# Folding camera quadcopter for first-time pilots

**Who needs it, and why**
- Beginners and holiday makers who want to film from the air near home. They buy from our brand online and set it up alone.
- It travels by parcel. Broken arms, an accidental switch-on in the box or a badly seated battery come back to us as returns.

**What it must do**
- Send live 720p video to a phone. The pilot tilts the view remotely from level to straight down.
- Hold its position indoors, without satellite navigation.
- Sense obstacles ahead and on both sides.
- Open and fold by hand, without tools, and stay put in both states.
- Let the user replace a blade with one small screwdriver.

**Targets**
- Volume: 100,000 a year.
- Take-off mass: under 250 g (EU class C0).
- Hover time: 12 minutes on a charge.
- Full lift: at least 1.5 times the weight.
- Folded, with the blades on: within 190 × 190 × 100 mm.
- Landing: four times the weight, shared by the feet.
- Knocks: 15 N at any rotor, in the parcel or against furniture, without damage.

**Power**
- The user can take the battery out. It must not connect when inserted upside down.
- It charges from an ordinary 5 V USB-C supply, and only while the cell is between 0 and 45 °C.
- Nothing in a closed box may press the power button.

**Environment**
- Indoors, and outdoors in calm, dry weather, at 0 to 40 °C.

The designer's answer:

## Twelve minutes under 250 g

I aim at 196 g. A first sum of the pieces gives about 222 g, an estimate still to be weighed, so each rotor must hold 0.222 × 9.81 / 4 = 0.54 N in hover. I ask for 0.9 N flat out, or 3.6 N from four.

The rotors are 148 mm across. An ideal disc of 0.0172 m² needs 4.2 W for 0.9 N, which at 7,400 rpm is 5.4 mN m. A 1503 brushless motor of 3,400 rpm/V gives 2.8 mN m per ampere, so 10 mN m at its 3.6 A limit. The blade must therefore reach 54% of the ideal. A 2 mm shaft in two ball bearings carries the rotor.

I budget 7 A in hover. Twelve minutes take 7 × 0.2 = 1.4 Ah from one 1,800 mAh lithium cell, or 78%. Rotors of 120 mm would pack more easily, but hover power rises as the diameter falls: 1.4 × 148 / 120 = 1.73 Ah leaves almost nothing for climbing.

## Arms that fold flat

The motors stand 189 mm apart across and 176 mm along, which leaves 28 mm between front and rear discs. Each arm turns about a vertical axis 51 mm from its motor.

Arms that fold downward would put every downward knock on their lock. A 15 N knock gives 15 × 51 = 765 N mm there, far more than a hand-operated detent holds. With vertical axes, the two cheeks of a stub on the body take it.

All four arms lie at one height, so the rear pair stops against the folded front pods. To overlap, the rear pods would have to pass over the front rotors, at least 28 mm higher, and their blades would rise as much. The obstacle sensors would have to rise with them, to about 115 mm, over the limit.

Folded, with the front blades swung 22° outward, it measures about 171 × 167 × 87 mm.

## A hinge that holds at both ends

The arm's round root turns on a 6 mm post. A coil spring in the root presses two teeth of an acetal ring onto 45° ramps in the lower cheek, with 12 N seated and 14.5 N lifted. With friction of 0.25, the teeth need 14.5 × 1.25 / 0.75 × 5.55 mm = 134 N mm. Rubbing of the root brings this to about 0.15 N m, or 3 N at the motor. The teeth stop partway down the ramps, so they keep pressing the arm against its stop and take up the play.

The arm is a box 16.4 × 9.4 mm with walls of about 1.2 mm. At the stub's edge, a 15 N vertical knock gives 15 × 40.7 = 610 N mm. The open section alone, with a modulus of 49 mm³, sees 12 MPa, and a keyed and screwed cover closes it against twist. Gussets and webs carry the stubs into the body.

Three wires from each motor run inside the arm and wind round a collar in the upper cheek. Folding takes 12 mm of wire, and a loop in the stub gives 14.

## Blades that swing and come off

Each blade hangs on one M1.6 screw, clamped against a sleeve so that the blade keeps 0.1 mm of end play. A resting blade droops by about 1.1°, or 1.3 mm at the tip, and still clears the shoulders by 1.4 mm. The blades are nylon, which bends in a strike. The holder is glass-filled nylon, because its sleeves take the screw load.

With equal sleeves, a user could fit a blade of the wrong hand, which can flip the craft at take-off. So the sleeves of one hand are 4.4 mm wide below and 3.2 mm above, and those of the other 3.8 mm all the way up. A wrong blade stops 1.9 mm too high, and its screw, which should enter the thread by 1.7 mm, ends 0.15 mm short of it. Each holder is glued to its motor, so that it stays there when both blades are unscrewed.

## Looking over the rotors

Side sensors in the nose would look straight into the front pods and discs. I put them in a head on the back, with the side eyes 79 mm up and 18 mm above the blades.

Three infrared emitters send in turn: ahead, left and right. Their circuit board divides the head, with emitters below and receivers above, and black glue seals its edges. An opaque hood keeps the front emitter's light from running through the window to the receiver.

## The camera under the nose

The camera hangs in a fork, between trunnions. A servo on the tilt axis would stand outside the fork and take parcel knocks in its gears, so it lies in the belly and drives through a crank and link.

Crank and cradle pin both have 5.3 mm radii and form a parallelogram. The link meets them at 45° at both ends of the 90° travel, so the lever never falls below 3.7 mm. A torsion spring of 2 to 4 N mm takes up the play, against a servo rated at 10 N mm. The swinging parts stay 8 mm off the ground.

A second camera looks down from the video module, for position hold.

## A pack that goes in one way

The pack slides in from the tail onto two contact blades. A lug in the bay enters a pocket in the pack's lid; upside down, the pack stops before it reaches the blades. A tongue in the pack's floor latches with 1 mm of engagement.

The pack has its own USB-C charger, 20 A fuse and protection. A thermistor on the cell allows charging from 3 to 42 °C. The power key is flush with the back, and 0.45 mm of play keeps the closed shell from pressing the switch.

## Thirty moulds

At 100,000 a year, moulding suits every plastic piece. The shells, arms and cases are ABS, mostly with 1.2 mm walls and about 1° of draft. The seam between the shells runs through the hinge slots, so each shell's mould forms its share of them without slides. A long slide forms the battery bay, and short ones form the camera fork's bores.

Lenses and windows are polycarbonate, the sensor window in a black grade that passes infrared. The detent ring, crank and link are acetal, because they slide. Arms, blades and blade holders need two hands, but one arm cover fits all four.

Springs are coiled from steel wire, and the four boards are etched FR4. Motors, servo, cameras, cell, connectors and screws are bought.

## Closing it, and opening it again

Arms, camera unit, nose, head and pack are built separately. The lower shell takes the video module, camera unit, arms and flight board. The leads of lamps and head are long enough to plug in with the top beside the body. Eight screws from below then close it, against the hinge springs. The blade holders are then glued to the motors, and blades and pack go on last. A new arm means removing the top.

## Check against the brief

- **Mass under 250 g:** met by estimate at 222 g, to be weighed. It misses my own 196 g aim, for which 26 g must come off the plastic pieces. Class C0's limits of 19 m/s and 120 m of height aren't shown; the flight software must hold them.
- **12 minutes:** to be tested; the budget uses 78% of the charge.
- **Lift of 1.5:** 3.6 / 2.18 = 1.65 on paper. A blade below 54% of the ideal reaches the current limit first, so to be tested.
- **Folded size:** met at 171 × 167 × 87 mm, within 190 × 190 × 100 mm, with the blades laid in place by hand. Only friction holds them there, so the box must keep them in. Outside it they don't stay put, and need a clip that isn't in the model yet.
- **Folding without tools, held in both states:** provided for in the arms, but not yet in the folded blades; the 0.15 N m and the wires' 2 mm of slack are to be tested. The front arms fold first, and rotors must be turned aside by hand.
- **Landing:** 2.18 N a leg, 58 mm from the hinge, gives 126 N mm and under 3 MPa in the arm. Hinge and leg are to be tested.
- **15 N knock:** the arm has margin against a vertical knock, with 12 MPa where ABS yields at about 40; cheeks, stops and rotor shafts are to be tested.
- **Camera tilt:** met on paper, 0 to 90°. On the way the pedestal passes the fork's rear plate by only 0.3 mm, so the tolerances of cradle and fork must be added up and the gap tested.
- **720p video, position hold and obstacle sensing:** to be tested. Nothing looks backward.
- **Blade change:** met, one screw each. On paper a blade of the wrong hand can't be screwed on, which costs a thirtieth mould. The screw misses its thread by only 0.15 mm, and a bought one may be 0.3 mm too long, which would let it catch by almost half a turn. Before release, its length must be limited to 8 mm, and this is to be tested with pieces at the limits of their tolerances.
- **Battery:** orientation met, since the lug stops an inverted pack 1 mm short of the blades. Seating is open: a pack 1 mm short of home isn't latched, yet overlaps the blades by almost 4 mm and may switch on. A spring that pushes it off them must be added. Removal by the latch and charging over USB-C are to be tested. At 0.5 A a charge takes about four hours.
- **Charging window:** to be tested. A thermistor of 1% is off by about 0.5 °C, and I allow the charger 2 °C, together 2.5 °C. A threshold of 44 °C would leave only 1 °C for them, so the nominal thresholds are 3 and 42 °C, each 3 °C inside the limits. The test must show that the last 0.5 °C covers the difference between thermistor and cell. A pack warm from flight may wait longer for its charge. With the tolerances at their worst, it charges only between 5.5 and 39.5 °C, so in air near 0 or 40 °C it may not charge at all. This stays open: the charger needs closer tolerances, or the client must be asked whether a narrower range will do.
- **Power button:** flush; to be tested in the packed box.
- **0 to 40 °C, dry:** to be tested. The vents and hinges have no seals.
- **100,000 a year:** the processes suit it; tooling is not costed.

design.py (build123d, millimetres) builds the pieces and their assembly, and ends with product, the parts list, where each made piece names the folder of its shop programs. Part 1 of 3:

FILE: design.py
"""Folding camera quadcopter. The nose points to -y, the feet stand on z = 0, and the arms are open."""
import math
from bisect import bisect
from functools import cache

from build123d import *


WALL = 1.2
RIB = 0.9  # at its tip
DRAFT = 1
FINE_DRAFT = 0.6  # ribs, pins, bores and long slides

# Case screws: thread-forming 1.7
SCREW_D, PILOT_D, CLEAR_D, HEAD_ROOM_D, BOSS_D = 1.7, 1.35, 2, 3.7, 3.8

# Axes
HINGE_X, HINGE_Y = 51, 61
ARM_ANGLE = 32  # from the cross axis
ARM_LENGTH = 51
FOLD = 134
FOLD_REAR = 121  # where a rear pod meets the folded front pod
TILT_Y, TILT_Z, TILT = -75.5, 23.3, 90
CORNERS = {"front right": (1, -1), "rear left": (-1, 1), "front left": (-1, -1), "rear right": (1, 1)}

# Body
SEAM_Z = 40
KNEE_Z = 47  # where the flank starts to curve in
TUB_Z, KEEL_Z, KEEL_HALF = 28.5, 22.5, 20.6  # belly
TAIL_Y, TAIL_RAKE = 60, 8
FRONT_Y, CHIN_RAKE = -62.7, 26
BROW_Y, BROW_HALF, BROW_END = -75.7, 16.5, 30.3  # the seam behind the nose cap
SEAM_GAP = 0.3
# y, half width, crown, crease x, crease z, step below the crease, fullness of the shoulder
HULL = [
    (-80, 30, 55.4, 20, 54.9, 0.1, 1),
    (-63, 31.8, 57.4, 20, 56.9, 0.1, 1),
    (-50, 33.4, 58, 19.7, 57.3, 0.4, 1),
    (-36, 34, 58.1, 19.3, 57.3, 0.7, 1),
    (-27, 33.7, 58, 19, 57.2, 0.8, 1),
    (-21, 32.7, 57.9, 18.8, 57.1, 0.8, 1),
    (-16, 29, 57.8, 18.7, 57, 0.9, 1),
    (-10, 26.4, 57.7, 18.6, 56.9, 1, 0.9),
    (-2, 24.5, 57.6, 18.4, 56.7, 1, 0),
    (18, 24.5, 56.9, 18.1, 56, 1, 0),
    (34, 24.5, 55.4, 18, 54.8, 1, 0),
    (44, 25.8, 54.2, 18, 53.7, 0.8, 0.35),
    (53, 25.6, 53.1, 18, 52.6, 0.6, 0.35),
    (64, 24.6, 51.6, 18, 51.2, 0.5, 0.35),
]
GRILLE_Y, GRILLE_HALF, GRILLE_FLOOR, GRILLE_SLOTS, GRILLE_PITCH, GRILLE_SLOT = -57, 16, 54, 11, 2.45, 1.45
VENT_Y, VENT_HALF, VENT_SLOTS, VENT_PITCH = 38, 7.5, 6, 2.2  # grille in the trough of the back
GILL_YS = (29, 35)
EYE_X, EYE_Y, EYE_TOP = 15, 52.8, 54.7  # dummy sensor eyes on the tail
KEY_Y, KEY_D, KEY_TOP = -33.8, 7, 58.1
KEY_TRAVEL, KEY_PLAY = 0.25, 0.45  # the play keeps the shut case from pressing the switch
KEY_PEG_Y, KEY_PEG_D, KEY_TONGUE = -50, 2, 1.1  # the key hangs from the upper shell by a tongue
PLINTH_FRONT, PLINTH_REAR, PLINTH_HALF, PLINTH_Z, PLINTH_STEP_Z, PLINTH_EDGE = -23.3, 7.8, 13, 63, 67, 1

# Stubs and hinges; u runs out along the arm from the hinge, v toward the side that it folds to
STUB_R, STUB_BOTTOM, STUB_TOP, STUB_ROOT = 10.3, 29.2, 46.3, -42
SLOT_BOTTOM, SLOT_TOP = 32.3, 42
PANEL_R, PANEL_DEPTH = 7.9, 0.8
CHEEK_ROOF, CHEEK_WALL = 44.1, 1.6
STOP_U = -3.6
PIVOT_D, PIVOT_PLAY = 6, 0.2
SEAT_Z, SOCKET_Z = 37.6, 38.8  # under the screw heads, and where the bosses of the two shells meet
CASE_SCREW_U = -19
CHEEK_RIB_V, COLLAR_R = 0.9, 4.3  # the arm's root runs against the collar, and its wires wind round it
# Detent: a coil spring in the arm's root presses the two teeth of a ring onto ramps in the lower cheek
DETENT_Z, DETENT_THICK, DETENT_HALF, DETENT_TAIL, DETENT_TAIL_HALF = 34.1, 1.6, 5.4, 12.4, 1.5
TOOTH_IN, TOOTH_OUT, TOOTH_Z, TOOTH_TIP, TOOTH_WIDTH = 4.5, 6.6, 31.3, 0.6, 2.6  # flanks at 45 degrees
DETENT_LIFT = SLOT_BOTTOM - TOOTH_Z
CUP_Z = DETENT_Z + DETENT_THICK + DETENT_LIFT + 0.3
SPRING_D, SPRING_WIRE, SPRING_COILS, SPRING_FREE = 7.8, 0.7, 2.5, 10  # 12 N with the teeth on their ramps, 14.5 N lifted
SPRING_Z = DETENT_Z + DETENT_THICK - 0.5

# Arms
ARM_HALF, ARM_BOTTOM, ARM_TOP = 8.2, 32.5, 41.9
POD_R, POD_TOP, POD_EDGE, WELL_R = 11.9, 49.3, 0.5, 9.3
MOTOR_Z, POD_FLOOR = 43.5, 2.1  # the floor keeps the motor's screws 0.8 short of its coils
COVER_THICK, LEG_RIB_V = 1.2, 4.5
COVER_SCREW_US, COVER_SEAT_Z, COVER_BOSS_Z = (16, 36), 34.2, 35.4
ARM_VENT_U, ARM_VENT_PITCH, ARM_VENT_V = 23.2, 5.4, 4.9
WIRE_R, WIRE_GRIP = 5.9, 1.5  # the motor wires' way past the pivot, and the gap that grips them in the arm
SPRING_FITTED = ARM_TOP - WALL - SPRING_Z

# Motors: outrunner 1503, its inside
BELL_R, BELL_TOP, BELL_HUB_Z = 8.7, 54.8, 53.2
SHAFT_D, BEARING_D, BEARING_W = 2, 5, 2.5
MOUNT_R, MOUNT_ANGLES, MOUNT_DEPTH = 4.5, (0, 120, 240), 2.4
MOTOR_SCREW_D = 1.6

# Propellers
PIVOT_R = 5
EYE_BOTTOM, BLADE_TOP, BLADE_EYE_D = 55.6, 60.4, 6.8
# Sleeves by hand; those of hand 1 have a wide base. A blade of the wrong hand stops 1.9 too high, where its screw doesn't reach the thread
SLEEVE_D, SLEEVE_BASE_D, SLEEVE_STEP = {1: 3.2, -1: 3.8}, 4.4, 57.5
BLADE_SCREW_Z, WAFER_D, WAFER_H = 59.5, 4.6, 0.9
BLADE_PLAY, BLADE_SEAT_D = 0.1, 5.8  # end play of the eye between seat and screw head: a blade at rest hangs by 1.1 degrees, 1.4 clear of the body
BLADE_LENGTH, BLADE_EDGE = 69, 0.7
BLADE_SWING = (-105, 121)  # until it meets the other blade's eye
# x from the pivot; leading edge y, z; trailing edge y, z; thickness
BLADE = [
    (1, 2, 58.4, -2, 57.4, 1.7),
    (3.5, 3, 58.9, -5.6, 56.4, 1.6),
    (7, 5.4, 59.4, -9.6, 55.6, 1.4),
    (12, 8, 59.9, -10.9, 55.5, 1.3),
    (17, 8.6, 60.1, -10.4, 55.6, 1.2),
    (33, 8.4, 60.4, -8, 56.8, 1.1),
    (51, 7, 60.7, -5.7, 58.2, 1),
    (70, 4.1, 61, -3.5, 59.5, 0.9),
]

# Nose: y, half width, crown, shoulder z, underside
NOSE = [(-88, 24, 51.6, 51.2, 45.6), (-84, 26.5, 53.1, 52.7, 44.4), (-76, 30, 55.9, 55.4, 41.9), (-69, 31.2, 56.8, 56.3, 40.2), (-61, 31.9, 57.5, 57, 40)]
NOSE_Y, NOSE_HALF, NOSE_ANGLE = -85.2, 15.2, 49  # the flat of the face, and how far its wings sweep back
FASCIA_THICK = 1.6
LAMP_X, LAMP_Z, LAMP_D = 23.9, 48.5, 10.2
RING_Z, RING_D, RING_STEM_D = 47.9, 5.8, 2.2
RING_GATE_X, RING_RELIEF = -2, 0.2
NOSE_SCREW_X, NOSE_SCREW_Y = 20, -65.2
LAMP_BOARD_Y, LAMP_BOARD, LAMP_SCREW_X = -68.6, (51, 7, 1), 10

# Turret
HEAD_FRONT, HEAD_REAR, HEAD_HALF, HEAD_BOTTOM, HEAD_TOP, HEAD_R = -19.9, 6.7, 11.3, 71.4, 86.9, 4
HEAD_Z = (HEAD_BOTTOM + HEAD_TOP) / 2
SIDE_EYE_Y, SENSOR_D = -4.6, 4.2
NECK_FRONT, NECK_REAR, NECK_HALF = -19, 3.6, 9
TURRET_SCREWS, TURRET_LEAD_Y, TURRET_PLUG_Y = [(-4.2, -1.5), (4.2, -1.5)], -7.4, -5.8
# The turret's board parts the head in two: the emitters lie under it, the receivers on top
TURRET_BOARD, TURRET_BOARD_Z = (19.6, 22.6, 0.8), 80.1
HOOD_THICK, HOOD_TUBE_D, RECEIVER_X = 1, 6.4, 5
ECHO_D, ECHO_Z = 3.4, 82.9

# Camera
CAMERA_Z, CAMERA_HALF, CAMERA_HEIGHT, CAMERA_REAR, CAMERA_FACE, BEZEL_Y = 29.1, 10.8, 16.4, -68, -86.2, -87.8
CAMERA_BOTTOM = CAMERA_Z - CAMERA_HEIGHT / 2
LENS_X, LENS_Z, LENS_D, LENS_Y = 1.9, 28.5, 5, -83.4
CAMERA_SCREWS = [(-3.2, -74.6), (3.2, -74.6)]
CAMERA_DOWELS, DOWEL_D = [(0, TILT_Y - 4.8), (0, TILT_Y + 4.8)], 1.6
MODULE_BACK, MODULE_HALF = -77.6, 4.2
DISC_R, DISC_IN, DISC_OUT = 8, 13.2, 17.1
PEDESTAL_R, PEDESTAL_BOTTOM = 7, 9.7
BAR_FRONT, BAR_REAR, BAR_BOTTOM, BAR_TOP = -80.6, -73, 10.6, 14.4
DRUM_R, DRUM_IN, DRUM_OUT, DRUM_BORE, TRUNNION_D = 8.3, 17.6, 22.1, 9.6, 4
PLATE_Y, FORK_BOTTOM, FORK_TOP = -60, 19, 31.5
FORK_SCREWS = [(-11, -51.3), (18.4, -51.3), (-14, -30.5), (14, -30.5)]
# Tilt drive: servo, crank and link make a parallelogram
SERVO_Y, SERVO_Z, SERVO_TOP_X, SERVO_EAR_X = -49.5, 26.6, 11.2, 7.5
SERVO_CASE_Y, SERVO_EAR_PITCH = SERVO_Y + 4, 20
CRANK_R, CRANK_ANGLE, LINK_PIN_D = 5.3, 52, 2
LINK_X, LINK_THICK = 11.5, 1.4
# A torsion spring in the left drum turns the camera upward with 2 to 4 N mm, so that all play lies to one side
BIAS_WIRE, BIAS_R, BIAS_COILS, BIAS_PITCH, BIAS_WIND = 0.35, 2.85, 8, 0.45, 120
BIAS_BEND, BIAS_LEGS, BIAS_Z = 0.7, (2.4, 1.3), -4.1  # its legs lie along the axis, in the cradle and in the cap
CRANK_DY, CRANK_DZ = CRANK_R * math.cos(math.radians(CRANK_ANGLE)), CRANK_R * math.sin(math.radians(CRANK_ANGLE))
LINK_LENGTH = math.hypot(SERVO_Y - TILT_Y, SERVO_Z - TILT_Z)
LINK_ANGLE = math.degrees(math.atan2(SERVO_Z - TILT_Z, SERVO_Y - TILT_Y))

# Battery
BAY_FRONT = -10
PACK_HALF, PACK_BOTTOM, PACK_TOP, PACK_REAR, PACK_WALL, PACK_PLAY = 18.7, 24.4, 38.2, 66, 1.1, 0.15
CELL, CELL_Y, TAPE = (34, 51.5, 10), 29, (28, 30, 1)  # pouch cell 103450
LATCH_ROOT, LATCH_Y, LATCH_HALF, LATCH_LIFT, BARB, BARB_HALF = 45, 57.5, 10, 6, 1.7, 5
PAD, PAD_FRONT, PAD_RAMP = 0.58, 53.5, 3  # pads that fill the bay's mouth, each behind a ramp
LUG_HALF, LUG_BOTTOM, LUG_REACH = 3, 33.7, 6
ROOF_WINDOWS = [(1, 24), (28, 50)]  # let the pack's heat out to the grilles
BLADE_CONTACT_X, CONTACT_Z, CONTACT_Y = 3, 31.5, -12.2

# Boards
BOARD_HALF, BOARD_FRONT, BOARD_REAR, BOARD_Z, BOARD_THICK = 18, -44, 34, 43.4, 1
BOARD_TOP = BOARD_Z + BOARD_THICK
BOARD_SCREWS = [(x, y) for x in (-14.5, 14.5) for y in (-21, 15)]
MOTOR_SOCKET_X, SIDE_SOCKET_Y, TURRET_SOCKET_Y = 11.5, -28, -4
PACK_BOARD_HALF, PACK_BOARD_FRONT, PACK_BOARD_REAR, PACK_BOARD_Z, PACK_BOARD_THICK = 17.2, -8.7, 1.7, 27.7, 0.8
CELL_LEADS, USB_X, USB_H = {"red": (11.6, -0.6), "black": (-15.2, -1.2)}, 11.6, 3.16
CHARGE_LAMP, THERMISTOR_PADS, THERMISTOR = (-8.4, -0.5), [(14.2, 0.3), (15.7, 0.3)], (3.6, 15, 0.5)
VIDEO_Y, VIDEO_Z, VIDEO_SCREW_X = -24.2, 28.2, 7.5
FRAME_Y, PROP_HALF = -32.7, 4.8  # the frame behind the servo's hatch props the board under its switch


def level(axis, at):
    """The sketch plane square to an axis: (y, z) across x, (x, z) across y, (x, y) across z."""
    return {"x": Plane.YZ.offset(at), "y": Plane.XZ.offset(-at), "z": Plane.XY.offset(at)}[axis]


def lean(height, draft=DRAFT):
    return abs(height) * math.tan(math.radians(draft))


def polar(radius, angle, x=0, y=0):
    return x + radius * math.cos(math.radians(angle)), y + radius * math.sin(math.radians(angle))


def rect(x0, x1, y0, y1, r=0):
    return [(x0, y0, r), (x1, y0, r), (x1, y1, r), (x0, y1, r)]


def both_sides(corners):
    """The corners of a right half, and their mirror images."""
    return corners + [(-x, *rest) for x, *rest in reversed(corners)]


def outline(corners, inset=0):
    """The edges of a closed outline through corners (x, y) or (x, y, radius), moved inward by inset."""
    points = [Vector(*c[:2]) for c in corners]
    if sum(a.cross(b).Z for a, b in zip(points, points[1:] + points[:1])) < 0:
        return outline(corners[::-1], inset)
    turns = []
    for k, corner in enumerate(corners):
        into, out = (points[k] - points[k - 1]).normalized(), (points[(k + 1) % len(points)] - points[k]).normalized()
        bend = math.atan2(into.cross(out).Z, into.dot(out))
        inward = Vector(-into.Y - out.Y, into.X + out.X).normalized()
        tip, side = points[k] + inward * (inset / math.cos(bend / 2)), math.copysign(1, bend)
        radius = max(corner[2] - side * inset, 0.15) if corner[2:] and corner[2] else 0
        reach = radius * math.tan(abs(bend) / 2)
        turns.append((tip - into * reach, tip + inward * (side * radius * (1 / math.cos(bend / 2) - 1)), tip + out * reach))
    edges = []
    for (start, middle, end), following in zip(turns, turns[1:] + turns[:1]):
        if (end - start).length > 1e-6:
            edges.append(Edge.make_three_point_arc(start, middle, end))
        if (following[0] - end).length > 1e-6:
            edges.append(Edge.make_line(end, following[0]))
    return edges


def stacked(corners, steps, axis="z"):
    """A solid through the outline at each of steps (place along the axis, inset); its walls are planes and cones."""
    rings = [[level(axis, at) * edge for edge in outline(corners, inset)] for at, inset in steps]
    faces = [Face(Wire(rings[0])), Face(Wire(rings[-1]))]
    for a, b in (pair for lower, upper in zip(rings, rings[1:]) for pair in zip(lower, upper)):
        if a.geom_type == GeomType.LINE:
            faces.append(Face(Wire.make_polygon([a @ 0, a @ 1, b @ 1, b @ 0])))
        elif (a.arc_center - b.arc_center).cross(a.normal()).length < 1e-7:
            faces.append(Face.revolve(Edge.make_line(a @ 0, b @ 0), math.degrees(a.length / a.radius), Axis(a.arc_center, (a % 0).cross(a % 0.1))))
        else:
            faces.append(Face.make_surface_from_curves(a, b))
    return Solid(Shell(faces)).fix()


def prism(corners, start, end, draft=DRAFT, axis="z", inset=0, edge=0):
    """An outline extruded from start to end, narrowing by draft, with a chamfer of edge at the end."""
    shoulder = end - math.copysign(edge, end - start)
    steps = [(start, inset), (shoulder, inset + lean(shoulder - start, draft))]
    return stacked(corners, steps + ([(end, steps[1][1] + edge)] if edge else []), axis)


def slab(corners, start, end, axis="z", inset=0):
    return prism(corners, start, end, 0, axis, inset)


def turned(steps, at=(0, 0), axis="z"):
    """A round body about an axis through at, from steps (diameter, place along the axis); its seam lies off the main planes."""
    sign = -1 if axis == "y" else 1
    points = [(0, steps[0][1]), *steps, (0, steps[-1][1])]
    profile = Face(Wire.make_polygon([(d / 2, 0, sign * along) for d, along in points]))
    return level(axis, 0) * Solid.revolve(profile, 360, Axis.Z).rotate(Axis.Z, 17).translate(Vector(*at))


def peg(at, d, start, end, draft=FINE_DRAFT, axis="z", edge=0):
    """A boss, pin or hole of diameter d at start that narrows by draft toward its end, and is chamfered there by edge."""
    tip = d - 2 * lean(end - start, draft)
    ends = [(tip, end - math.copysign(edge, end - start)), (tip - 2 * edge, end)] if edge else [(tip, end)]
    return turned([(d, start), *ends], at, axis)


def pilot(at, mouth, depth, axis="z", d=PILOT_D):
    """The cored hole for a thread-forming screw, with a lead-in; depth is signed."""
    return turned([(d + 0.5, mouth), (d, mouth + math.copysign(0.3, depth)), (d, mouth + depth)], at, axis)


def between(rows, at):
    """The row at a place between the given ones, on smooth curves that never overshoot them."""
    k = min(max(bisect([r[0] for r in rows], at) - 1, 0), len(rows) - 2)
    rate = lambda i, j: (rows[i + 1][j] - rows[i][j]) / (rows[i + 1][0] - rows[i][0])

    def slope(i, j):
        p, q = rate(max(i - 1, 0), j), rate(min(i, len(rows) - 2), j)
        return 2 * p * q / (p + q) if p * q > 0 else 0

    h = rows[k + 1][0] - rows[k][0]
    t = (at - rows[k][0]) / h
    return [(1 + 2 * t) * (1 - t) ** 2 * rows[k][j] + t * (1 - t) ** 2 * h * slope(k, j) + t * t * (3 - 2 * t) * rows[k + 1][j] + t * t * (t - 1) * h * slope(k + 1, j)
            for j in range(1, len(rows[0]))]


def stations(rows, count):
    return [rows[0][0] + (rows[-1][0] - rows[0][0]) * k / count for k in range(count + 1)]


def section(y, crown, runs):
    """A symmetric section across y: an arched top, the runs of its right side (lines, or control points of curves), a flat bottom."""
    (x, z), (foot_x, foot_z) = runs[0][0], runs[-1][-1]
    runs = [[(-x, z), (0, 2 * crown - z), (x, z)], *runs, [(foot_x, foot_z), (-foot_x, foot_z)], *([(-a, b) for a, b in run[::-1]] for run in runs[::-1])]
    return Wire([(Edge.make_line if len(run) == 2 else Edge.make_bezier)(*[Vector(a, y, b) for a, b in run]) for run in runs])


def pieces_of(*shapes):
    """The one solid that a boolean leaves."""
    (solid,) = [s for shape in shapes for s in shape.solids()]
    return solid


# ---------------------------------------------------------------- body


def on_stub(corner, u, v, *rest):
    """A place in plan from one on a stub."""
    (sx, sy), a = corner, math.radians(ARM_ANGLE)
    return (sx * (HINGE_X + u * math.cos(a) + v * math.sin(a)), sy * (HINGE_Y + u * math.sin(a) - v * math.cos(a)), *rest)


def on_stubs(corners):
    return [[on_stub(corner, *c) for c in corners] for corner in CORNERS.values()]


def half_width(y, wall):
    flare = between(HULL, y + 0.5)[0] - between(HULL, y - 0.5)[0]
    return between(HULL, y)[0] - wall * math.hypot(1, flare)


@cache
def back(wall=0):
    """The sculpted back from the seam up; with wall, the room under it."""
    sections = []
    for y in stations(HULL, 36):
        _, crown, x, z, step, full = between(HULL, y)
        half, tuck, drop = half_width(y, wall), 2.2 - 1.95 * full, 1 if wall else 0
        x, z = x - wall * (0.85 - 0.45 * full), z - wall * (1 + 0.15 * step)
        ledge, knee = (x + 0.4 + 0.5 * step, z - step), (half - tuck, KNEE_Z)
        wide, high, slope = knee[0] - ledge[0], ledge[1] - KNEE_Z, tuck / (KNEE_Z - SEAM_Z)
        pull, rise = 0.35 + 0.6 * full, (0.35 + 0.55 * full) * high
        shoulder = [ledge, (ledge[0] + pull * wide, ledge[1] - (0.33 - 0.28 * full) * high), (knee[0] - slope * rise, KNEE_Z + rise), knee]
        sections.append(section(y, crown - wall, [[(x, z), ledge], shoulder, [knee, (half + slope * drop, SEAM_Z - drop)]]))
    return Solid.make_loft(sections)


@cache
def tub(wall=0):
    """The underside from the seam down; with wall, the room in it."""
    sections = []
    for y in stations(HULL, 36):
        half, top, bottom = half_width(y, wall), SEAM_Z + (1 if wall else 0), TUB_Z + wall
        side = [(half, top), (half - 0.2, bottom + 3), (half - 0.4, bottom + 0.3), (half - 3.2 + 0.6 * wall, bottom)]
        right, left = ([Vector(s * x, y, z) for x, z in side] for s in (1, -1))
        sections.append(Wire([Edge.make_line(left[0], right[0]), Edge.make_bezier(*right), Edge.make_line(right[-1], left[-1]), Edge.make_bezier(*left[::-1])]))
    return Solid.make_loft(sections)


STUB = [(STUB_ROOT, -STUB_R), (STUB_R, -STUB_R, STUB_R), (STUB_R, STUB_R, STUB_R), (STUB_ROOT, STUB_R)]
STUB_ROOM = [(STUB_ROOT - 3, -STUB_R), *STUB[1:3], (STUB_ROOT - 3, STUB_R)]


def fold_face(v, behind=0):
    """The place at v on the slanted end of the slot, which the folded arm lies against."""
    a = math.radians(FOLD)
    return (v * math.cos(a) - ARM_HALF - 0.02 - behind) / math.sin(a), v


SLOT = [fold_face(13), (13, 13), (13, -13), (STOP_U - 0.02, -13), (STOP_U - 0.02, -8), fold_face(-8)]
CASE_SCREWS = [on_stub(corner, CASE_SCREW_U, 0) for corner in CORNERS.values()]
PIVOTS = [on_stub(corner, 0, 0) for corner in CORNERS.values()]
HANDS = {name: -sx * sy for name, (sx, sy) in CORNERS.items()}  # 1: folds and spins anticlockwise seen from above
ARMS = {name: Location((sx * HINGE_X, sy * HINGE_Y, 0), sy * (90 - sx * (90 - ARM_ANGLE))) for name, (sx, sy) in CORNERS.items()}
NOSE_SCREWS = [(s * NOSE_SCREW_X, NOSE_SCREW_Y) for s in (-1, 1)]
NOSE_FLOOR_Z = between(NOSE, NOSE_SCREW_Y)[3]


def tail_plan(front):
    return both_sides([(20.5, TAIL_Y, 7), (45, TAIL_Y - 22), (45, front)])


@cache
def brow():
    """All that lies ahead of the upper shell."""
    return prism(both_sides([(BROW_HALF, BROW_Y, 8), (BROW_END, FRONT_Y), (33, FRONT_Y), (33, -100)]), SEAM_Z - 2, 70, -DRAFT)


@cache
def upper_form(wall=0):
    """The outside of the upper shell; with wall, the room in it."""
    foot = SEAM_Z - (1 if wall else 0)
    roof = CHEEK_ROOF + (WALL - wall) * 0.9
    with BuildPart() as form:
        add(back(wall))
        add(prism(tail_plan(-95), SEAM_Z - 2, 62, TAIL_RAKE, inset=wall - lean(2, TAIL_RAKE)), mode=Mode.INTERSECT)
        add([prism(stub, foot, roof, inset=wall * CHEEK_WALL / WALL) if wall else prism(stub, foot, STUB_TOP, edge=1.1) for stub in on_stubs(STUB_ROOM if wall else STUB)])
        add(prism(rect(-PLINTH_HALF, PLINTH_HALF, PLINTH_FRONT, PLINTH_REAR, 2), 55 - wall, PLINTH_Z - wall, 6, inset=wall - lean(2.5 + wall, 6), edge=0 if wall else PLINTH_EDGE))
    return form.part


def trough(y):
    """The floor of the shallow trough along the tail."""
    return 56.4 - 0.145 * (y - 24)


def ramp(half, profile, draft=DRAFT):
    """A side profile (y, z) between two walls at +-half that open upward by draft."""
    low = min(p[1] for p in profile)
    walls = [(-half, low - 1), (half, low - 1), (half + lean(20, draft), low + 19), (-half - lean(20, draft), low + 19)]
    return pieces_of(slab(profile, -30, 30, "x") & slab(walls, -90, 90, "y"))


@cache
def upper_recesses():
    """What the cavity's steel sinks into the upper shell from outside."""
    scoop = [(GRILLE_Y - 9.5, 57.3), (GRILLE_Y - 3.2, GRILLE_FLOOR, 0.6), (GRILLE_Y - 2.2, GRILLE_FLOOR + 2.2, 2), (GRILLE_Y - 0.4, GRILLE_FLOOR + 2.7), (GRILLE_Y + 0.6, 59), (GRILLE_Y - 9.5, 59)]
    plan = both_sides([(GRILLE_HALF + 0.8, GRILLE_Y - 11, 6.5), (GRILLE_HALF + 0.8, GRILLE_Y + 1, 3.4)])
    cuts = [pieces_of(slab(scoop, -30, 30, "x") & prism(plan, 59.1, GRILLE_FLOOR - 0.5, 27))]
    cuts += [prism(rect(x - GRILLE_SLOT / 2, x + GRILLE_SLOT / 2, GRILLE_Y - 3.1, GRILLE_Y - 0.5), 58.5, 50.5, FINE_DRAFT)
             for x in (GRILLE_PITCH * (k - (GRILLE_SLOTS - 1) / 2) for k in range(GRILLE_SLOTS))]
    cuts += [ramp(8.4, [(22, trough(22) + 0.4), (30, trough(30)), (62, trough(62)), (62, 60), (22, 60)], 35)]
    cuts += [Plane((0, VENT_Y, trough(VENT_Y)), (1, 0, 0), (0, 0.145, 1)) * prism(rect(-VENT_HALF, VENT_HALF, -3.8, 3.8, 1.8), 0.5, -0.6, 25, inset=-0.3)]
    cuts += [prism(rect(x - 0.55, x + 0.55, VENT_Y - 2.6, VENT_Y + 2.6), 56, 50.5, FINE_DRAFT) for x in (VENT_PITCH * (k - (VENT_SLOTS - 1) / 2) for k in range(VENT_SLOTS))]
    cuts += [prism([(s * 18.9, y + 0.2), (s * 23, y - 1.8), (s * 23, y - 0.2), (s * 18.9, y + 1.8)], 58, 49.6) for s in (-1, 1) for y in GILL_YS]
    for corner in CORNERS.values():
        edge = 34.4 if corner[1] < 0 else 26.4
        root = lambda v: ((edge - HINGE_X - v * math.sin(math.radians(ARM_ANGLE))) / math.cos(math.radians(ARM_ANGLE)), v)
        panel = [root(-PANEL_R), (PANEL_R, -PANEL_R, PANEL_R), (PANEL_R, PANEL_R, PANEL_R), root(PANEL_R)]
        cuts += [prism([on_stub(corner, *c) for c in panel], STUB_TOP + 0.1, STUB_TOP - PANEL_DEPTH, 5)]
    cuts += [peg((0, KEY_Y), KEY_D + 0.5, KEY_TOP + 1, KEY_TOP - 1.5, DRAFT)]
    cuts += [peg(at, CLEAR_D, PLINTH_Z + 0.5, PLINTH_Z - WALL - 0.2, 0) for at in TURRET_SCREWS]
    cuts += [prism(rect(-4.2, 4.2, TURRET_LEAD_Y - 2.5, TURRET_LEAD_Y + 3.5, 1), PLINTH_Z + 0.5, PLINTH_Z - WALL - 0.2)]
    return cuts


@cache
def upper_notches():
    """What the core's steel takes out of the upper shell's rim: the slots of the stubs, and a slit in each front stub."""
    cuts = [prism(slot, SEAM_Z - 1, SLOT_TOP, inset=-0.2) for slot in on_stubs(SLOT)]
    cuts += [prism([on_stub((s, -1), *c) for c in rect(-15.4, -14.4, -11.5, -8.5)], SEAM_Z - 1, 43) for s in (-1, 1)]
    return cuts


def gusset(profile, y, way):
    """A rib across the body at y, from its profile (x, z); it thins upward for way 1, and downward for -1."""
    low, high = min(z for _, z in profile) - 0.1, max(z for _, z in profile) + 0.1
    tip, root = (high, low) if way > 0 else (low, high)
    return pieces_of(slab(profile, y - 2, y + 2, "y") & prism(rect(-40, 40, y - RIB / 2, y + RIB / 2), tip, root, -FINE_DRAFT))


UPPER_GUSSETS = [(y, [(36, SEAM_Z + 0.2), (foot, SEAM_Z + 0.2), (head, 58), (36, 58)]) for y, foot, head in ((-60.9, 28.5, 18), (-39, 30, 17), (32, 21.2, 15.5))]


def side_eye(side):
    return Plane((side * 21.3, 53, 49.7), z_dir=(side * 0.72, 0.2, 0.66))


@cache
def make_upper_shell():
    with BuildPart() as shell:
        add(upper_form())
        # the raised rear step of the plinth, and the dummy eyes
        step = prism(rect(-PLINTH_HALF, PLINTH_HALF, -4, PLINTH_REAR, 2), PLINTH_Z - 1.5, PLINTH_STEP_Z, 6, inset=lean(4, 6) + 0.03, edge=PLINTH_EDGE)
        step -= slab([(-5, PLINTH_Z - 2), (-1.8, PLINTH_Z - 2), (-1.8, PLINTH_Z), (1.5, PLINTH_STEP_Z + 0.1), (-5, PLINTH_STEP_Z + 0.1)], -15, 15, "x")
        add(step - prism(rect(-NECK_HALF - 0.2, NECK_HALF + 0.2, NECK_FRONT, NECK_REAR + 0.2, 1), PLINTH_Z, PLINTH_STEP_Z + 1, -DRAFT))
        add([turned([(8.6, 51.2), (7.6, EYE_TOP - 0.8), (6.4, EYE_TOP), (5.2, EYE_TOP), (4.6, EYE_TOP - 0.6), (3.4, EYE_TOP - 0.6), (2.8, EYE_TOP - 0.1), (1.6, EYE_TOP - 0.1), (1.2, EYE_TOP - 0.5)], (s * EYE_X, EYE_Y)) for s in (-1, 1)])
        add([side_eye(s) * turned([(7, -1.3), (8.6, 0), (5.4, 1.2), (4.4, 1.2), (2.8, 0.8)]) for s in (-1, 1)])
        add(upper_form(WALL), mode=Mode.SUBTRACT)
        add([brow(), *upper_notches()], mode=Mode.SUBTRACT)
        # pads that keep the wall under the two grilles
        add(slab([(GRILLE_Y - 10.5, 56.2), (GRILLE_Y - 3.4, GRILLE_FLOOR - WALL), (GRILLE_Y - 2.2, GRILLE_FLOOR - WALL), (GRILLE_Y - 1, GRILLE_FLOOR + 1.2), (GRILLE_Y + 2, 56.9)], -17, 17, "x")
            & prism(rect(-17, 17, -70, -50), 57.2, 50, 20))
        add(slab([(26, trough(26) - 0.7), (33, trough(33) - 1.7), (43, trough(43) - 1.7), (48, trough(48) - 1.15), (57.6, trough(57.6) - 1.15), (57.6, trough(57.6) + 0.2), (26, trough(26) - 0.3)], -10, 10, "x"))
        # a collar and two ribs in each cheek, which leave the wires free all round the outer side, and gussets that carry its sides into the back
        add([prism(rib, SLOT_TOP, CHEEK_ROOF + 0.5, -FINE_DRAFT) for rib in on_stubs(rect(CASE_SCREW_U, 0.7 - COLLAR_R, CHEEK_RIB_V - 0.7, CHEEK_RIB_V + 0.7))])
        add([ARMS[name] * Rot(0, 0, hand * 112) * prism(rect(COLLAR_R - 0.5, STUB_R - 0.8, -0.6, 0.6), SLOT_TOP, CHEEK_ROOF + 0.5, -FINE_DRAFT) for name, hand in HANDS.items()])
        add([peg(at, 2 * COLLAR_R, ARM_TOP, CHEEK_ROOF + 0.5, -FINE_DRAFT) - peg(at, PIVOT_D + 0.4, ARM_TOP, CHEEK_ROOF + 0.5) for at in PIVOTS])
        add([gusset([(s * x, z) for x, z in profile], y, -1) & back(WALL / 2) for y, profile in UPPER_GUSSETS for s in (-1, 1)])
        # bosses for the hinge, case and nose screws
        add([peg(at, BOSS_D, SOCKET_Z, CHEEK_ROOF + 0.5, -FINE_DRAFT) for at in PIVOTS + CASE_SCREWS])
        add([peg(at, BOSS_D, NOSE_FLOOR_Z + WALL + 0.1, 56, -FINE_DRAFT) for at in NOSE_SCREWS])
        add([pilot(at, SOCKET_Z, 5.6) for at in PIVOTS + CASE_SCREWS] + [pilot(at, NOSE_FLOOR_Z + WALL + 0.1, 7) for at in NOSE_SCREWS], mode=Mode.SUBTRACT)
        # the guide of the power key, and the peg for its tongue
        add(peg((0, KEY_Y), KEY_D + 2.6, KEY_TOP - 0.7, KEY_TOP - 1.5))
        add([peg((0, KEY_PEG_Y), KEY_PEG_D + 1.8, KEY_TOP - 0.8, KEY_TONGUE_TOP), peg((0, KEY_PEG_Y), KEY_PEG_D, KEY_TONGUE_TOP, KEY_TONGUE_TOP - 1.8, edge=0.3)])
        add(upper_recesses(), mode=Mode.SUBTRACT)
    return shell.part


@cache
def lower_form(wall=0):
    """The outside of the lower shell; with wall, the room in it."""
    top = SEAM_Z + (1 if wall else 0)
    chin = [(FRONT_Y + 0.1 + wall * 1.1 + (SEAM_Z - z) * math.tan(math.radians(CHIN_RAKE)), z) for z in (SEAM_Z + 2, KEEL_Z - 2)]
    with BuildPart() as form:
        add(tub(wall))
        add(prism(rect(-KEEL_HALF, KEEL_HALF, -70, 70), TUB_Z + 2, KEEL_Z + wall, inset=wall - 0.1, edge=0 if wall else 0.7))
        add(prism(tail_plan(-95), SEAM_Z + 2, KEEL_Z - 1, FINE_DRAFT, inset=wall), mode=Mode.INTERSECT)
        add(slab([*chin, (-99, KEEL_Z - 2), (-99, SEAM_Z + 2)], -50, 50, "x"), mode=Mode.SUBTRACT)
        if wall:
            edge = STUB_R - wall - 0.1
            room = [(STUB_ROOT, -edge), (*fold_face(-edge, wall + 0.15), 0.6), (*fold_face(edge, wall + 0.15), 0.6), (STUB_ROOT, edge)]
            add([prism(corners, top, STUB_BOTTOM + wall) for corners in on_stubs(room)])
        else:
            add([prism(stub, top, STUB_BOTTOM, edge=0.5) for stub in on_stubs(STUB)])
    return form.part


@cache
def battery_bay():
    """The tunnel that the pack slides into; it widens toward its mouth, which is chamfered."""
    steps = [(y, -lean(y - BAY_FRONT, 0.52) - flare) for y, flare in ((BAY_FRONT, 0), (TAIL_Y - 1.2, 0), (TAIL_Y + 0.2, 0.4), (TAIL_Y + 30, 0.4))]
    return stacked(rect(-PACK_HALF - PACK_PLAY, PACK_HALF + PACK_PLAY, PACK_BOTTOM - 0.1, PACK_TOP + PACK_PLAY), steps, "y")


@cache
def lower_recesses():
    """What the cavity's steel sinks into the lower shell from below: screw wells, the servo's hatch, the latch window, the downward camera's hole and vents"""
    cuts = [peg(at, HEAD_ROOM_D + 0.2, STUB_BOTTOM - 1, SEAT_Z) for at in PIVOTS + CASE_SCREWS]
    cuts += [peg(at, CLEAR_D, SEAT_Z, SOCKET_Z, 0) for at in PIVOTS + CASE_SCREWS]
    cuts += [prism(rect(-6.5, 16.4, -66, -33.3, 2.5), KEEL_Z - 1, KEEL_Z + WALL + 0.3), prism(rect(-6.5, 16.4, -66, -50, 1), KEEL_Z - 1, 35.5)]
    cuts += [pilot(at, KEEL_Z, 4.6) for at in FORK_SCREWS]
    cuts += [prism(rect(-BARB_HALF - 1, BARB_HALF + 1, LATCH_Y - 3.6, LATCH_Y + 0.35), KEEL_Z - 1, KEEL_Z + 2, 0)]
    cuts += [peg((0, VIDEO_Y), 5, KEEL_Z - 1, KEEL_Z + WALL + 0.2, 10)]
    cuts += [prism(rect(s * 24, s * 28, y - 0.6, y + 0.6), TUB_Z - 1, TUB_Z + WALL + 0.3) for s in (-1, 1) for y in (-28, -25.5)]
    return cuts


def beside_ramp(angle, way):
    """The room on one side of the ramp that bears a tooth standing at this angle; the ramp rises toward way."""
    low, high = STUB_BOTTOM + WALL - TOOTH_Z, DETENT_LIFT + 0.1
    profile = [(way * (TOOTH_TIP / 2 + z), TOOTH_Z + z) for z in (low, high)] + [(-way * 12, TOOTH_Z + z) for z in (high, low)]
    return Rot(0, 0, angle) * slab(profile, 0, 12, "x")


def detent_pockets(name):
    """Two pockets with a ramp at each end. The teeth stop part of the way down a ramp, and so press the arm against its stop, open and folded."""
    hand, folded = HANDS[name], FOLD if "front" in name else FOLD_REAR - 4
    track = peg((0, 0), 2 * TOOTH_OUT + 1, STUB_BOTTOM, ARM_BOTTOM, 0) - peg((0, 0), 2 * TOOTH_IN - 0.3, STUB_BOTTOM, ARM_BOTTOM, 0)
    pocket = pieces_of(track & beside_ramp(180, hand) & beside_ramp(hand * folded, -hand))
    return [ARMS[name] * Rot(0, 0, turn) * pocket for turn in (0, 180)]


@cache
def lower_pockets():
    """What the core's steel sinks into the lower shell from above: the slots of the stubs and the pockets of the detents."""
    return [prism(slot, SLOT_BOTTOM, SLOT_TOP + 1, -DRAFT) for slot in on_stubs(SLOT)] + [pocket for name in CORNERS for pocket in detent_pockets(name)]


@cache
def make_lower_shell():
    with BuildPart() as shell:
        add(lower_form())
        add([lower_form(WALL)], mode=Mode.SUBTRACT)
        add(lower_pockets(), mode=Mode.SUBTRACT)
        add(prism(rect(-KEEL_HALF, KEEL_HALF, BAY_FRONT - 1.4, TAIL_Y - 0.6, 0.5), KEEL_Z + 0.9, SEAM_Z, FINE_DRAFT, inset=0.05))
        add(battery_bay(), mode=Mode.SUBTRACT)
        add([prism(rect(-10.5, 10.5, *span, 2), SEAM_Z + 1, PACK_TOP) for span in ROOF_WINDOWS], mode=Mode.SUBTRACT)
        # a lug that enters a blind pocket of the pack; upside down, the pack stops before it meets the blades
        add(prism(rect(USB_X - LUG_HALF, USB_X + LUG_HALF, LUG_BOTTOM, LUG_BOTTOM + 1.4), BAY_FRONT - 0.5, BAY_FRONT + LUG_REACH, axis="y", edge=0.3))
        add(prism(rect(-6.3, 6.3, BAY_FRONT - 2, BAY_FRONT + 7), SEAM_Z + 1, CONTACT_Z - 3.6, FINE_DRAFT), mode=Mode.SUBTRACT)
        add(prism(rect(-5, 5, CONTACT_Y - 3.6, CONTACT_Y - 2.05), KEEL_Z + 0.9, CONTACT_Z + 4, FINE_DRAFT))
        # ribs that tie the tunnel to the flanks and locate the upper shell
        ribs = [(s, y) for s in (-1, 1) for y in (4, 22)]
        add([prism(rect(s * 20, s * 23.7, y - 0.6, y + 0.6), TUB_Z + 3, SEAM_Z, FINE_DRAFT) for s, y in ribs]
            + [prism(rect(s * 20, s * 22.6, y - 0.65, y + 0.65), TUB_Z + 0.9, SEAM_Z + 1.4, FINE_DRAFT) for s, y in ribs])
        add([prism(rect(s * 20, s * x, y - 0.6, y + 0.6), STUB_BOTTOM + 0.3, SEAM_Z - 0.1, FINE_DRAFT) for s in (-1, 1) for x, y in ((23.6, 32), (24, 55))])
        # hinge posts, each with a shoulder under the arm, and the wall behind each root, whose edges are broken for the wires
        post = [(8.4, STUB_BOTTOM + 0.5), (8.4, ARM_BOTTOM - 0.1), (PIVOT_D + 0.1, ARM_BOTTOM - 0.1), (PIVOT_D - 0.06, ARM_TOP - 0.4), (PIVOT_D - 0.6, ARM_TOP - 0.1)]
        add([turned(post, at) for at in PIVOTS]
            + [prism(wall, SEAM_Z, ARM_TOP, edge=0.3) for wall in on_stubs([fold_face(-7.5, 0.2), fold_face(8.3, 0.2), fold_face(8.3, 1.25), fold_face(-7.5, 1.25)])])
        # a web along each stub, through the boss of its case screw, and a frame behind the servo's hatch
        add([peg(at, PIVOT_D + 0.3, STUB_BOTTOM + 0.5, SEAM_Z) for at in CASE_SCREWS])
        add([prism([on_stub(corner, *c) for c in rect(-24 if corner[1] < 0 else -37, fold_face(0, 0.6)[0], -0.55, 0.55)], STUB_BOTTOM + 0.3, SEAM_Z - 0.1, FINE_DRAFT) - battery_bay() for corner in CORNERS.values()])
        add(gusset(both_sides([(17, 28), (31.6, SEAM_Z - 0.1), (33.3, SEAM_Z - 0.1), (32.8, 31.5), (30.5, TUB_Z + 0.6), (KEEL_HALF - 0.7, TUB_Z + 0.6), (KEEL_HALF - 0.7, KEEL_Z + 0.9)]), FRAME_Y, 1))
        add(prism(rect(-PROP_HALF, PROP_HALF, FRAME_Y - 0.4, FRAME_Y + 0.6), BOARD_Z, KEEL_Z + 0.9, -0.52))
        add([peg(at, BOSS_D + 0.2, ARM_TOP, SOCKET_Z, 0) for at in PIVOTS + CASE_SCREWS], mode=Mode.SUBTRACT)
        # bosses of the flight board, the video module and the camera fork
        add([peg(at, BOSS_D, BOARD_Z, KEEL_Z + 0.9 if at[1] < BAY_FRONT else SEAM_Z - 0.3, -FINE_DRAFT) for at in BOARD_SCREWS])
        add([pilot(at, BOARD_Z, -7 if at[1] < BAY_FRONT else -4.9) for at in BOARD_SCREWS], mode=Mode.SUBTRACT)
        add([peg((s * VIDEO_SCREW_X, VIDEO_Y), BOSS_D, VIDEO_Z, KEEL_Z + 0.9, -FINE_DRAFT) for s in (-1, 1)])
        add([pilot((s * VIDEO_SCREW_X, VIDEO_Y), VIDEO_Z, -4.5) for s in (-1, 1)], mode=Mode.SUBTRACT)
        add([peg(at, BOSS_D + 0.2, KEEL_Z + 0.9, KEEL_Z + 5.7) for at in FORK_SCREWS])
        add(lower_recesses(), mode=Mode.SUBTRACT)
    return shell.part


SWITCH_H = 5
KEY_STEM = KEY_TOP - BOARD_TOP - SWITCH_H
KEY_FLANGE = KEY_STEM - 1.5 - KEY_PLAY
KEY_TONGUE_TOP = BOARD_TOP + SWITCH_H + KEY_FLANGE
KEY_ROOT = KEY_PEG_Y - KEY_Y + KEY_PEG_D + 0.3  # where its tongue begins to bend


def make_power_key():
    """Its stem stands over the switch, its flange stays under the skin, and the eye of its springy tongue is glued on a peg of the upper shell."""
    with BuildPart() as key:
        with BuildSketch(Plane.XZ):
            Polygon((0, 0), (1.4, 0), (1.3, KEY_STEM - WALL), (KEY_D / 2 - 1.1, KEY_STEM - WALL), (KEY_D / 2 - 1.1, KEY_FLANGE - KEY_TONGUE), (KEY_D / 2 + 1, KEY_FLANGE - KEY_TONGUE), (KEY_D / 2 + 1, KEY_FLANGE),
                    (KEY_D / 2, KEY_FLANGE), (KEY_D / 2, KEY_STEM - 0.2), (KEY_D / 2 - 0.2, KEY_STEM), (0, KEY_STEM), align=None)
        revolve(axis=Axis.Z)
        with BuildSketch(Plane.XY.offset(KEY_FLANGE - KEY_TONGUE)):
            Polygon(*[(x, y) for x, y, _ in rect(-1.2, 1.2, KEY_PEG_Y - KEY_Y, -KEY_D / 2)], align=None)
            with Locations((0, KEY_PEG_Y - KEY_Y)):
                Circle(KEY_PEG_D / 2 + 1.4)
                Circle(KEY_PEG_D / 2 + 0.04, mode=Mode.SUBTRACT)
        extrude(amount=KEY_TONGUE)
    return key.part


# ---------------------------------------------------------------- nose


@cache
def snout(wall=0):
    """The tapering nose; with wall, the room in it."""
    sections = []
    for y in stations(NOSE, 9):
        half, crown, z, bottom = between(NOSE, y)
        half, crown, z, bottom = half - wall * 1.03, crown - wall, z - wall, bottom + wall
        x, waist = half - 11.5 + wall, (z + bottom) / 2 - 1
        upper = [(x, z), (half - 0.8, z - 0.5), (half, z - 0.1 * (z - waist) - 0.5), (half, waist)]
        lower = [(half, waist), (half, bottom + 0.35 * (waist - bottom)), (half - 2.5, bottom), (half - 7.5 + wall, bottom)]
        sections.append(section(y, crown, [upper, lower]))
    return Solid.make_loft(sections)


def on_wing(x):
    """The y of the face at x."""
    return NOSE_Y + max(abs(x) - NOSE_HALF, 0) * math.tan(math.radians(NOSE_ANGLE))


def behind_face(inset=0, rear=FRONT_Y - SEAM_GAP):
    """All that lies behind the three facets of the face."""
    return slab(both_sides([(NOSE_HALF, NOSE_Y, 5), (33.5, on_wing(33.5)), (40, on_wing(33.5)), (40, -40)]), 30, 65, inset=inset) & slab(rect(-50, 50, -99, rear), 30, 65)


@cache
def behind_brow():
    """What the upper shell takes from the top of the nose."""
    return slab(both_sides([(BROW_HALF, BROW_Y, 8), (BROW_END + 3, FRONT_Y + 3 * (FRONT_Y - BROW_Y) / (BROW_END - BROW_HALF)), (BROW_END + 3, -50)]), KNEE_Z, 65, inset=-SEAM_GAP + 0.2)


def nose_holes():
    return [peg(at, CLEAR_D, NOSE_FLOOR_Z - 1, NOSE_FLOOR_Z + WALL + 0.5, 0) for at in NOSE_SCREWS]


@cache
def make_nose_cap():
    with BuildPart() as cap:
        add(snout())
        add(behind_face(), mode=Mode.INTERSECT)
        add([snout(WALL)], mode=Mode.SUBTRACT)
        add(behind_brow(), mode=Mode.SUBTRACT)
        add(nose_holes(), mode=Mode.SUBTRACT)
    return cap.part


def lamp_seat(side):
    """Where a lamp lens lies on its wing of the fascia; z points out."""
    a = math.radians(NOSE_ANGLE)
    return Plane((side * LAMP_X, on_wing(LAMP_X), LAMP_Z), (math.cos(a), side * math.sin(a), 0), (side * math.sin(a), -math.cos(a), 0))


LAMP_RECESS = 0.5


def lamp_seats():
    """Shallow seats whose walls open toward the front."""
    return [lamp_seat(s) * turned([(LAMP_D + 2.2, 0.3), (LAMP_D + 0.1, -LAMP_RECESS)]) for s in (-1, 1)]


@cache
def make_fascia():
    with BuildPart() as fascia:
        add(snout(WALL + 0.05))
        add(behind_face(), mode=Mode.INTERSECT)
        add(behind_face(FASCIA_THICK, -50), mode=Mode.SUBTRACT)
        # posts for the lamp board
        add([peg((s * LAMP_SCREW_X, LAMP_Z), BOSS_D, LAMP_BOARD_Y, NOSE_Y + 1, -FINE_DRAFT, "y") for s in (-1, 1)])
        add([pilot((s * LAMP_SCREW_X, LAMP_Z), LAMP_BOARD_Y, -7, "y") for s in (-1, 1)], mode=Mode.SUBTRACT)
        add([peg((0, RING_Z + 0.5), RING_STEM_D + 0.2, NOSE_Y, NOSE_Y + FASCIA_THICK, 0, "y"), *lamp_seats()], mode=Mode.SUBTRACT)
        add([peg((s * LAMP_X, LAMP_Z), 3.6, NOSE_Y, LAMP_BOARD_Y, axis="y") for s in (-1, 1)], mode=Mode.SUBTRACT)  # lets the light through
    return fascia.part


def make_lamp_lens():
    """A shallow dome, flat behind."""
    with BuildPart() as lens:
        with BuildSketch(Plane.XZ):
            with BuildLine():
                Polyline((0, 2.7), (0, 0), (LAMP_D / 2, 0), (LAMP_D / 2, 0.5))
                TangentArc((0, 2.7), (LAMP_D / 2, 0.5), tangent=(1, 0))
            make_face()
        revolve(axis=Axis.Z)
    return lens.part

def make_nose_insert():
    """A ring round a sunk eye, on a stem."""
    with BuildPart() as insert:
        with BuildSketch(Plane.XZ):
            Polygon((0, 0), (RING_D / 2, 0), (RING_D / 2, 1.6), (RING_D / 2 - 0.2, 1.8), (RING_D / 2 - 0.7, 1.8), (RING_D / 2 - 1, 1.25), (0, 1.25), align=None)
        revolve(axis=Axis.Z)
        add(peg((RING_GATE_X, 0), 2.6, 0, RING_RELIEF, 0), mode=Mode.SUBTRACT)  # clears the fascia's gate mark
        add(peg((0, 0.5), RING_STEM_D, RING_RELIEF, -FASCIA_THICK, 0, edge=0.3))
    return insert.part


# ---------------------------------------------------------------- turret


def head_outline(grow=0):
    return rect(-HEAD_HALF - grow, HEAD_HALF + grow, HEAD_BOTTOM - grow, HEAD_TOP + grow, HEAD_R + grow)


NECK = rect(-NECK_HALF, NECK_HALF, NECK_FRONT, NECK_REAR, 1.6)
NECK_TOP = HEAD_BOTTOM + 0.05
TURRET_HATCH = rect(-4.2, 4.2, TURRET_LEAD_Y - 2.5, TURRET_LEAD_Y + 2.5, 1)


def make_turret_neck():
    with BuildPart() as neck:
        add(prism(NECK, PLINTH_Z, NECK_TOP, 6, edge=PLINTH_EDGE))
        add(prism(NECK, PLINTH_Z, NECK_TOP - WALL, 6, inset=WALL), mode=Mode.SUBTRACT)
        # sleeves for the two screws, and the way of the lead
        add([peg(at, 4, PLINTH_Z, NECK_TOP - 0.5, -FINE_DRAFT) for at in TURRET_SCREWS])
        add([peg(at, CLEAR_D, PLINTH_Z, NECK_TOP, 0) for at in TURRET_SCREWS], mode=Mode.SUBTRACT)
        add(prism(TURRET_HATCH, NECK_TOP - WALL - 0.1, NECK_TOP), mode=Mode.SUBTRACT)
    return neck.part


def head_room(wall=WALL):
    return prism(head_outline(), HEAD_FRONT - 1, HEAD_REAR - wall, 0.55, "y", inset=wall - 0.05)


def side_eye_holes():
    return [peg((SIDE_EYE_Y, HEAD_Z + 0.3), 2.7, s * (HEAD_HALF + 1.5), s * (HEAD_HALF - 3.1), 0, "x") for s in (-1, 1)]


def head_floor_holes():
    return [pilot(at, HEAD_BOTTOM, 5) for at in TURRET_SCREWS] + [prism(TURRET_HATCH, HEAD_BOTTOM - 0.5, HEAD_BOTTOM + WALL + 0.4)]


WINDOW_Y = HEAD_FRONT + 0.3 + WALL  # the window's inner face
HOOD_Y = WINDOW_Y + HOOD_THICK
TURRET_BOARD_TOP = TURRET_BOARD_Z + TURRET_BOARD[2]


def make_turret_head():
    with BuildPart() as head:
        add(prism(head_outline(), HEAD_FRONT + 1, HEAD_REAR, 0.55, "y", inset=-0.15, edge=0.8))
        add(prism(head_outline(0.35), HEAD_FRONT + 2.6, HEAD_FRONT, 0, "y", edge=0.4) & slab(rect(-20, 20, NECK_TOP - 0.6, 99), -30, 0, "y"))
        add([peg((SIDE_EYE_Y, HEAD_Z + 0.3), 4.7, s * (HEAD_HALF - 0.5), s * (HEAD_HALF + 1.4), 2, "x", 0.3) for s in (-1, 1)])
        add(head_room(), mode=Mode.SUBTRACT)
        # rails along both sides and the back, in which black glue seals the board against light, and ribs for the screws
        for low, high in ((TURRET_BOARD_Z - 1.45, TURRET_BOARD_Z), (TURRET_BOARD_TOP + 0.1, TURRET_BOARD_Z + 2.35)):
            add([prism(rect(s * (HEAD_HALF - 2.5), s * (HEAD_HALF - 0.5), low, high), HEAD_REAR - 0.6, HOOD_Y, 0.55, "y") for s in (-1, 1)])
        add(prism(rect(1 - HEAD_HALF, HEAD_HALF - 1, TURRET_BOARD_Z - 1, TURRET_BOARD_Z - 0.02), HEAD_REAR - 0.6, HEAD_REAR - WALL - 1.3, 0, "y"))
        add([prism(rect(x - 2, x + 2, HEAD_BOTTOM + 0.5, HEAD_BOTTOM + 4.9, 0.8), HEAD_REAR - 0.6, y - 2, FINE_DRAFT, "y") for x, y in TURRET_SCREWS])
        add(side_eye_holes() + head_floor_holes(), mode=Mode.SUBTRACT)
        add(peg((0, ECHO_Z), ECHO_D + 0.1, HEAD_REAR, HEAD_REAR - WALL, 0, "y"), mode=Mode.SUBTRACT)
        add(slab(rect(-NECK_HALF, NECK_HALF, NECK_FRONT + 0.6, HEAD_REAR + 1), HEAD_BOTTOM - 1, NECK_TOP), mode=Mode.SUBTRACT)
    return head.part


PANE = (2 * (HEAD_HALF - WALL) - 0.15, HEAD_TOP - HEAD_BOTTOM - 2 * WALL - 0.15, HEAD_R - WALL)


def make_turret_window():
    with BuildPart() as window:
        with BuildSketch():
            RectangleRounded(*PANE)
            Circle(HOOD_TUBE_D / 2 + 0.08, mode=Mode.SUBTRACT)
        extrude(amount=WALL)
    return window.part


def make_emitter_hood():
    """An opaque plate behind the window. Its tube leads the front emitter's light through the window, and the receiver looks through the slot over the board"""
    over_board = TURRET_BOARD_TOP + 0.1 - HEAD_Z
    with BuildPart() as hood:
        with BuildSketch():
            RectangleRounded(PANE[0] - 0.1, PANE[1] - 0.1, PANE[2])
            Circle(1.2, mode=Mode.SUBTRACT)
            with Locations((RECEIVER_X, over_board + 2.2)):
                RectangleRounded(6, 2.4, 0.8, mode=Mode.SUBTRACT)
        extrude(amount=-HOOD_THICK)
        with BuildSketch():
            Circle(HOOD_TUBE_D / 2)
            Circle(SENSOR_D / 2 + 0.05, mode=Mode.SUBTRACT)
        extrude(amount=WALL + 0.3)
        with BuildSketch(Plane.XY.offset(-HOOD_THICK)):  # a lip over the board's edge
            with Locations((0, over_board + 0.5)):
                Rectangle(2 * (HEAD_HALF - 2.6), 1)
        extrude(amount=-1.2)
    return hood.part


def make_sensor_lens():
    """Lies in the hood's tube, and doesn't stand out of it."""
    with BuildPart() as lens:
        with BuildSketch(Plane.XZ):
            with BuildLine():
                Polyline((0, WALL + 0.3), (0, 0), (SENSOR_D / 2, 0), (SENSOR_D / 2, 0.8))
                TangentArc((0, WALL + 0.3), (SENSOR_D / 2, 0.8), tangent=(1, 0))
            make_face()
        revolve(axis=Axis.Z)
    return lens.part


def make_echo_prism():
    """Stands out of the head's back. The conical pit in its end turns echoes from left and right onto the rear receiver"""
    with BuildPart() as button:
        with BuildSketch(Plane.XZ):
            Polygon((0, -WALL), (ECHO_D / 2 - 0.2, -WALL), (ECHO_D / 2, 0.2 - WALL), (ECHO_D / 2, 0), (ECHO_D / 2 + 0.5, 0), (ECHO_D / 2 + 0.45, 2.4), (ECHO_D / 2, 2.4), (0, 2.4 - ECHO_D / 2), align=None)
        revolve(axis=Axis.Z)
    return button.part


# ---------------------------------------------------------------- arms


def handed(corners, hand):
    return [(u, hand * v, *rest) for u, v, *rest in corners]


POD = (ARM_LENGTH, 0)
BEAM = [(-ARM_HALF, -ARM_HALF, ARM_HALF), (ARM_LENGTH, -ARM_HALF), (ARM_LENGTH, ARM_HALF), (-ARM_HALF, ARM_HALF, ARM_HALF)]
MOTOR_SCREWS = [polar(MOUNT_R, a, *POD) for a in MOUNT_ANGLES]
COVER_TOP, SPIGOT_TOP, SPIGOT_R = ARM_BOTTOM + COVER_THICK, MOTOR_Z - POD_FLOOR, POD_R - WALL - 0.03
COVER_KEYS = [rect(u - 0.6, u + 0.6, s * (ARM_HALF - 2.9), s * (ARM_HALF - 0.4), 0.4) for u in (ARM_VENT_U + (k - 0.5) * ARM_VENT_PITCH for k in range(4)) for s in (-1, 1)]


def arm_room(wall=WALL, foot=ARM_BOTTOM):
    return [prism(BEAM, foot, ARM_TOP - wall, inset=wall - 0.05), peg(POD, 2 * (POD_R - wall + 0.1), foot, MOTOR_Z - POD_FLOOR * wall / WALL, DRAFT)]


def arm_recesses(hand):
    """The motor's well, the vents, the holes for the motor, and two slots for its wires, whose contacts go into their plug after threading."""
    cuts = [turned([(2 * WELL_R + 0.6, POD_TOP), (2 * WELL_R + 0.2, POD_TOP - 0.3), (2 * WELL_R, MOTOR_Z)], POD)]
    cuts += [prism(rect(u - 1.5, u + 1.5, v - 0.5, v + 0.5, 0.3), ARM_TOP + 0.1, ARM_TOP - WALL - 0.1, 0)
             for u in (ARM_VENT_U + k * ARM_VENT_PITCH for k in range(3)) for v in (-ARM_VENT_V, ARM_VENT_V)]
    floor = MOTOR_Z - POD_FLOOR
    cuts += [peg(at, MOTOR_SCREW_D + 0.2, MOTOR_Z, floor, 0) for at in MOTOR_SCREWS] + [peg(POD, 4, MOTOR_Z, floor, 0)]
    cuts += [slab(rect(ARM_LENGTH - 7.6, ARM_LENGTH - 4.4, -1.5, 1.5, 0.6), MOTOR_Z, floor)]
    return cuts + [stacked(handed(rect(-1.8, 5.8, -WIRE_R - 0.95, 0.95 - WIRE_R, 0.5), hand), [(ARM_TOP - WALL, 0), (ARM_TOP - 0.3, 0), (ARM_TOP, -0.3)])]
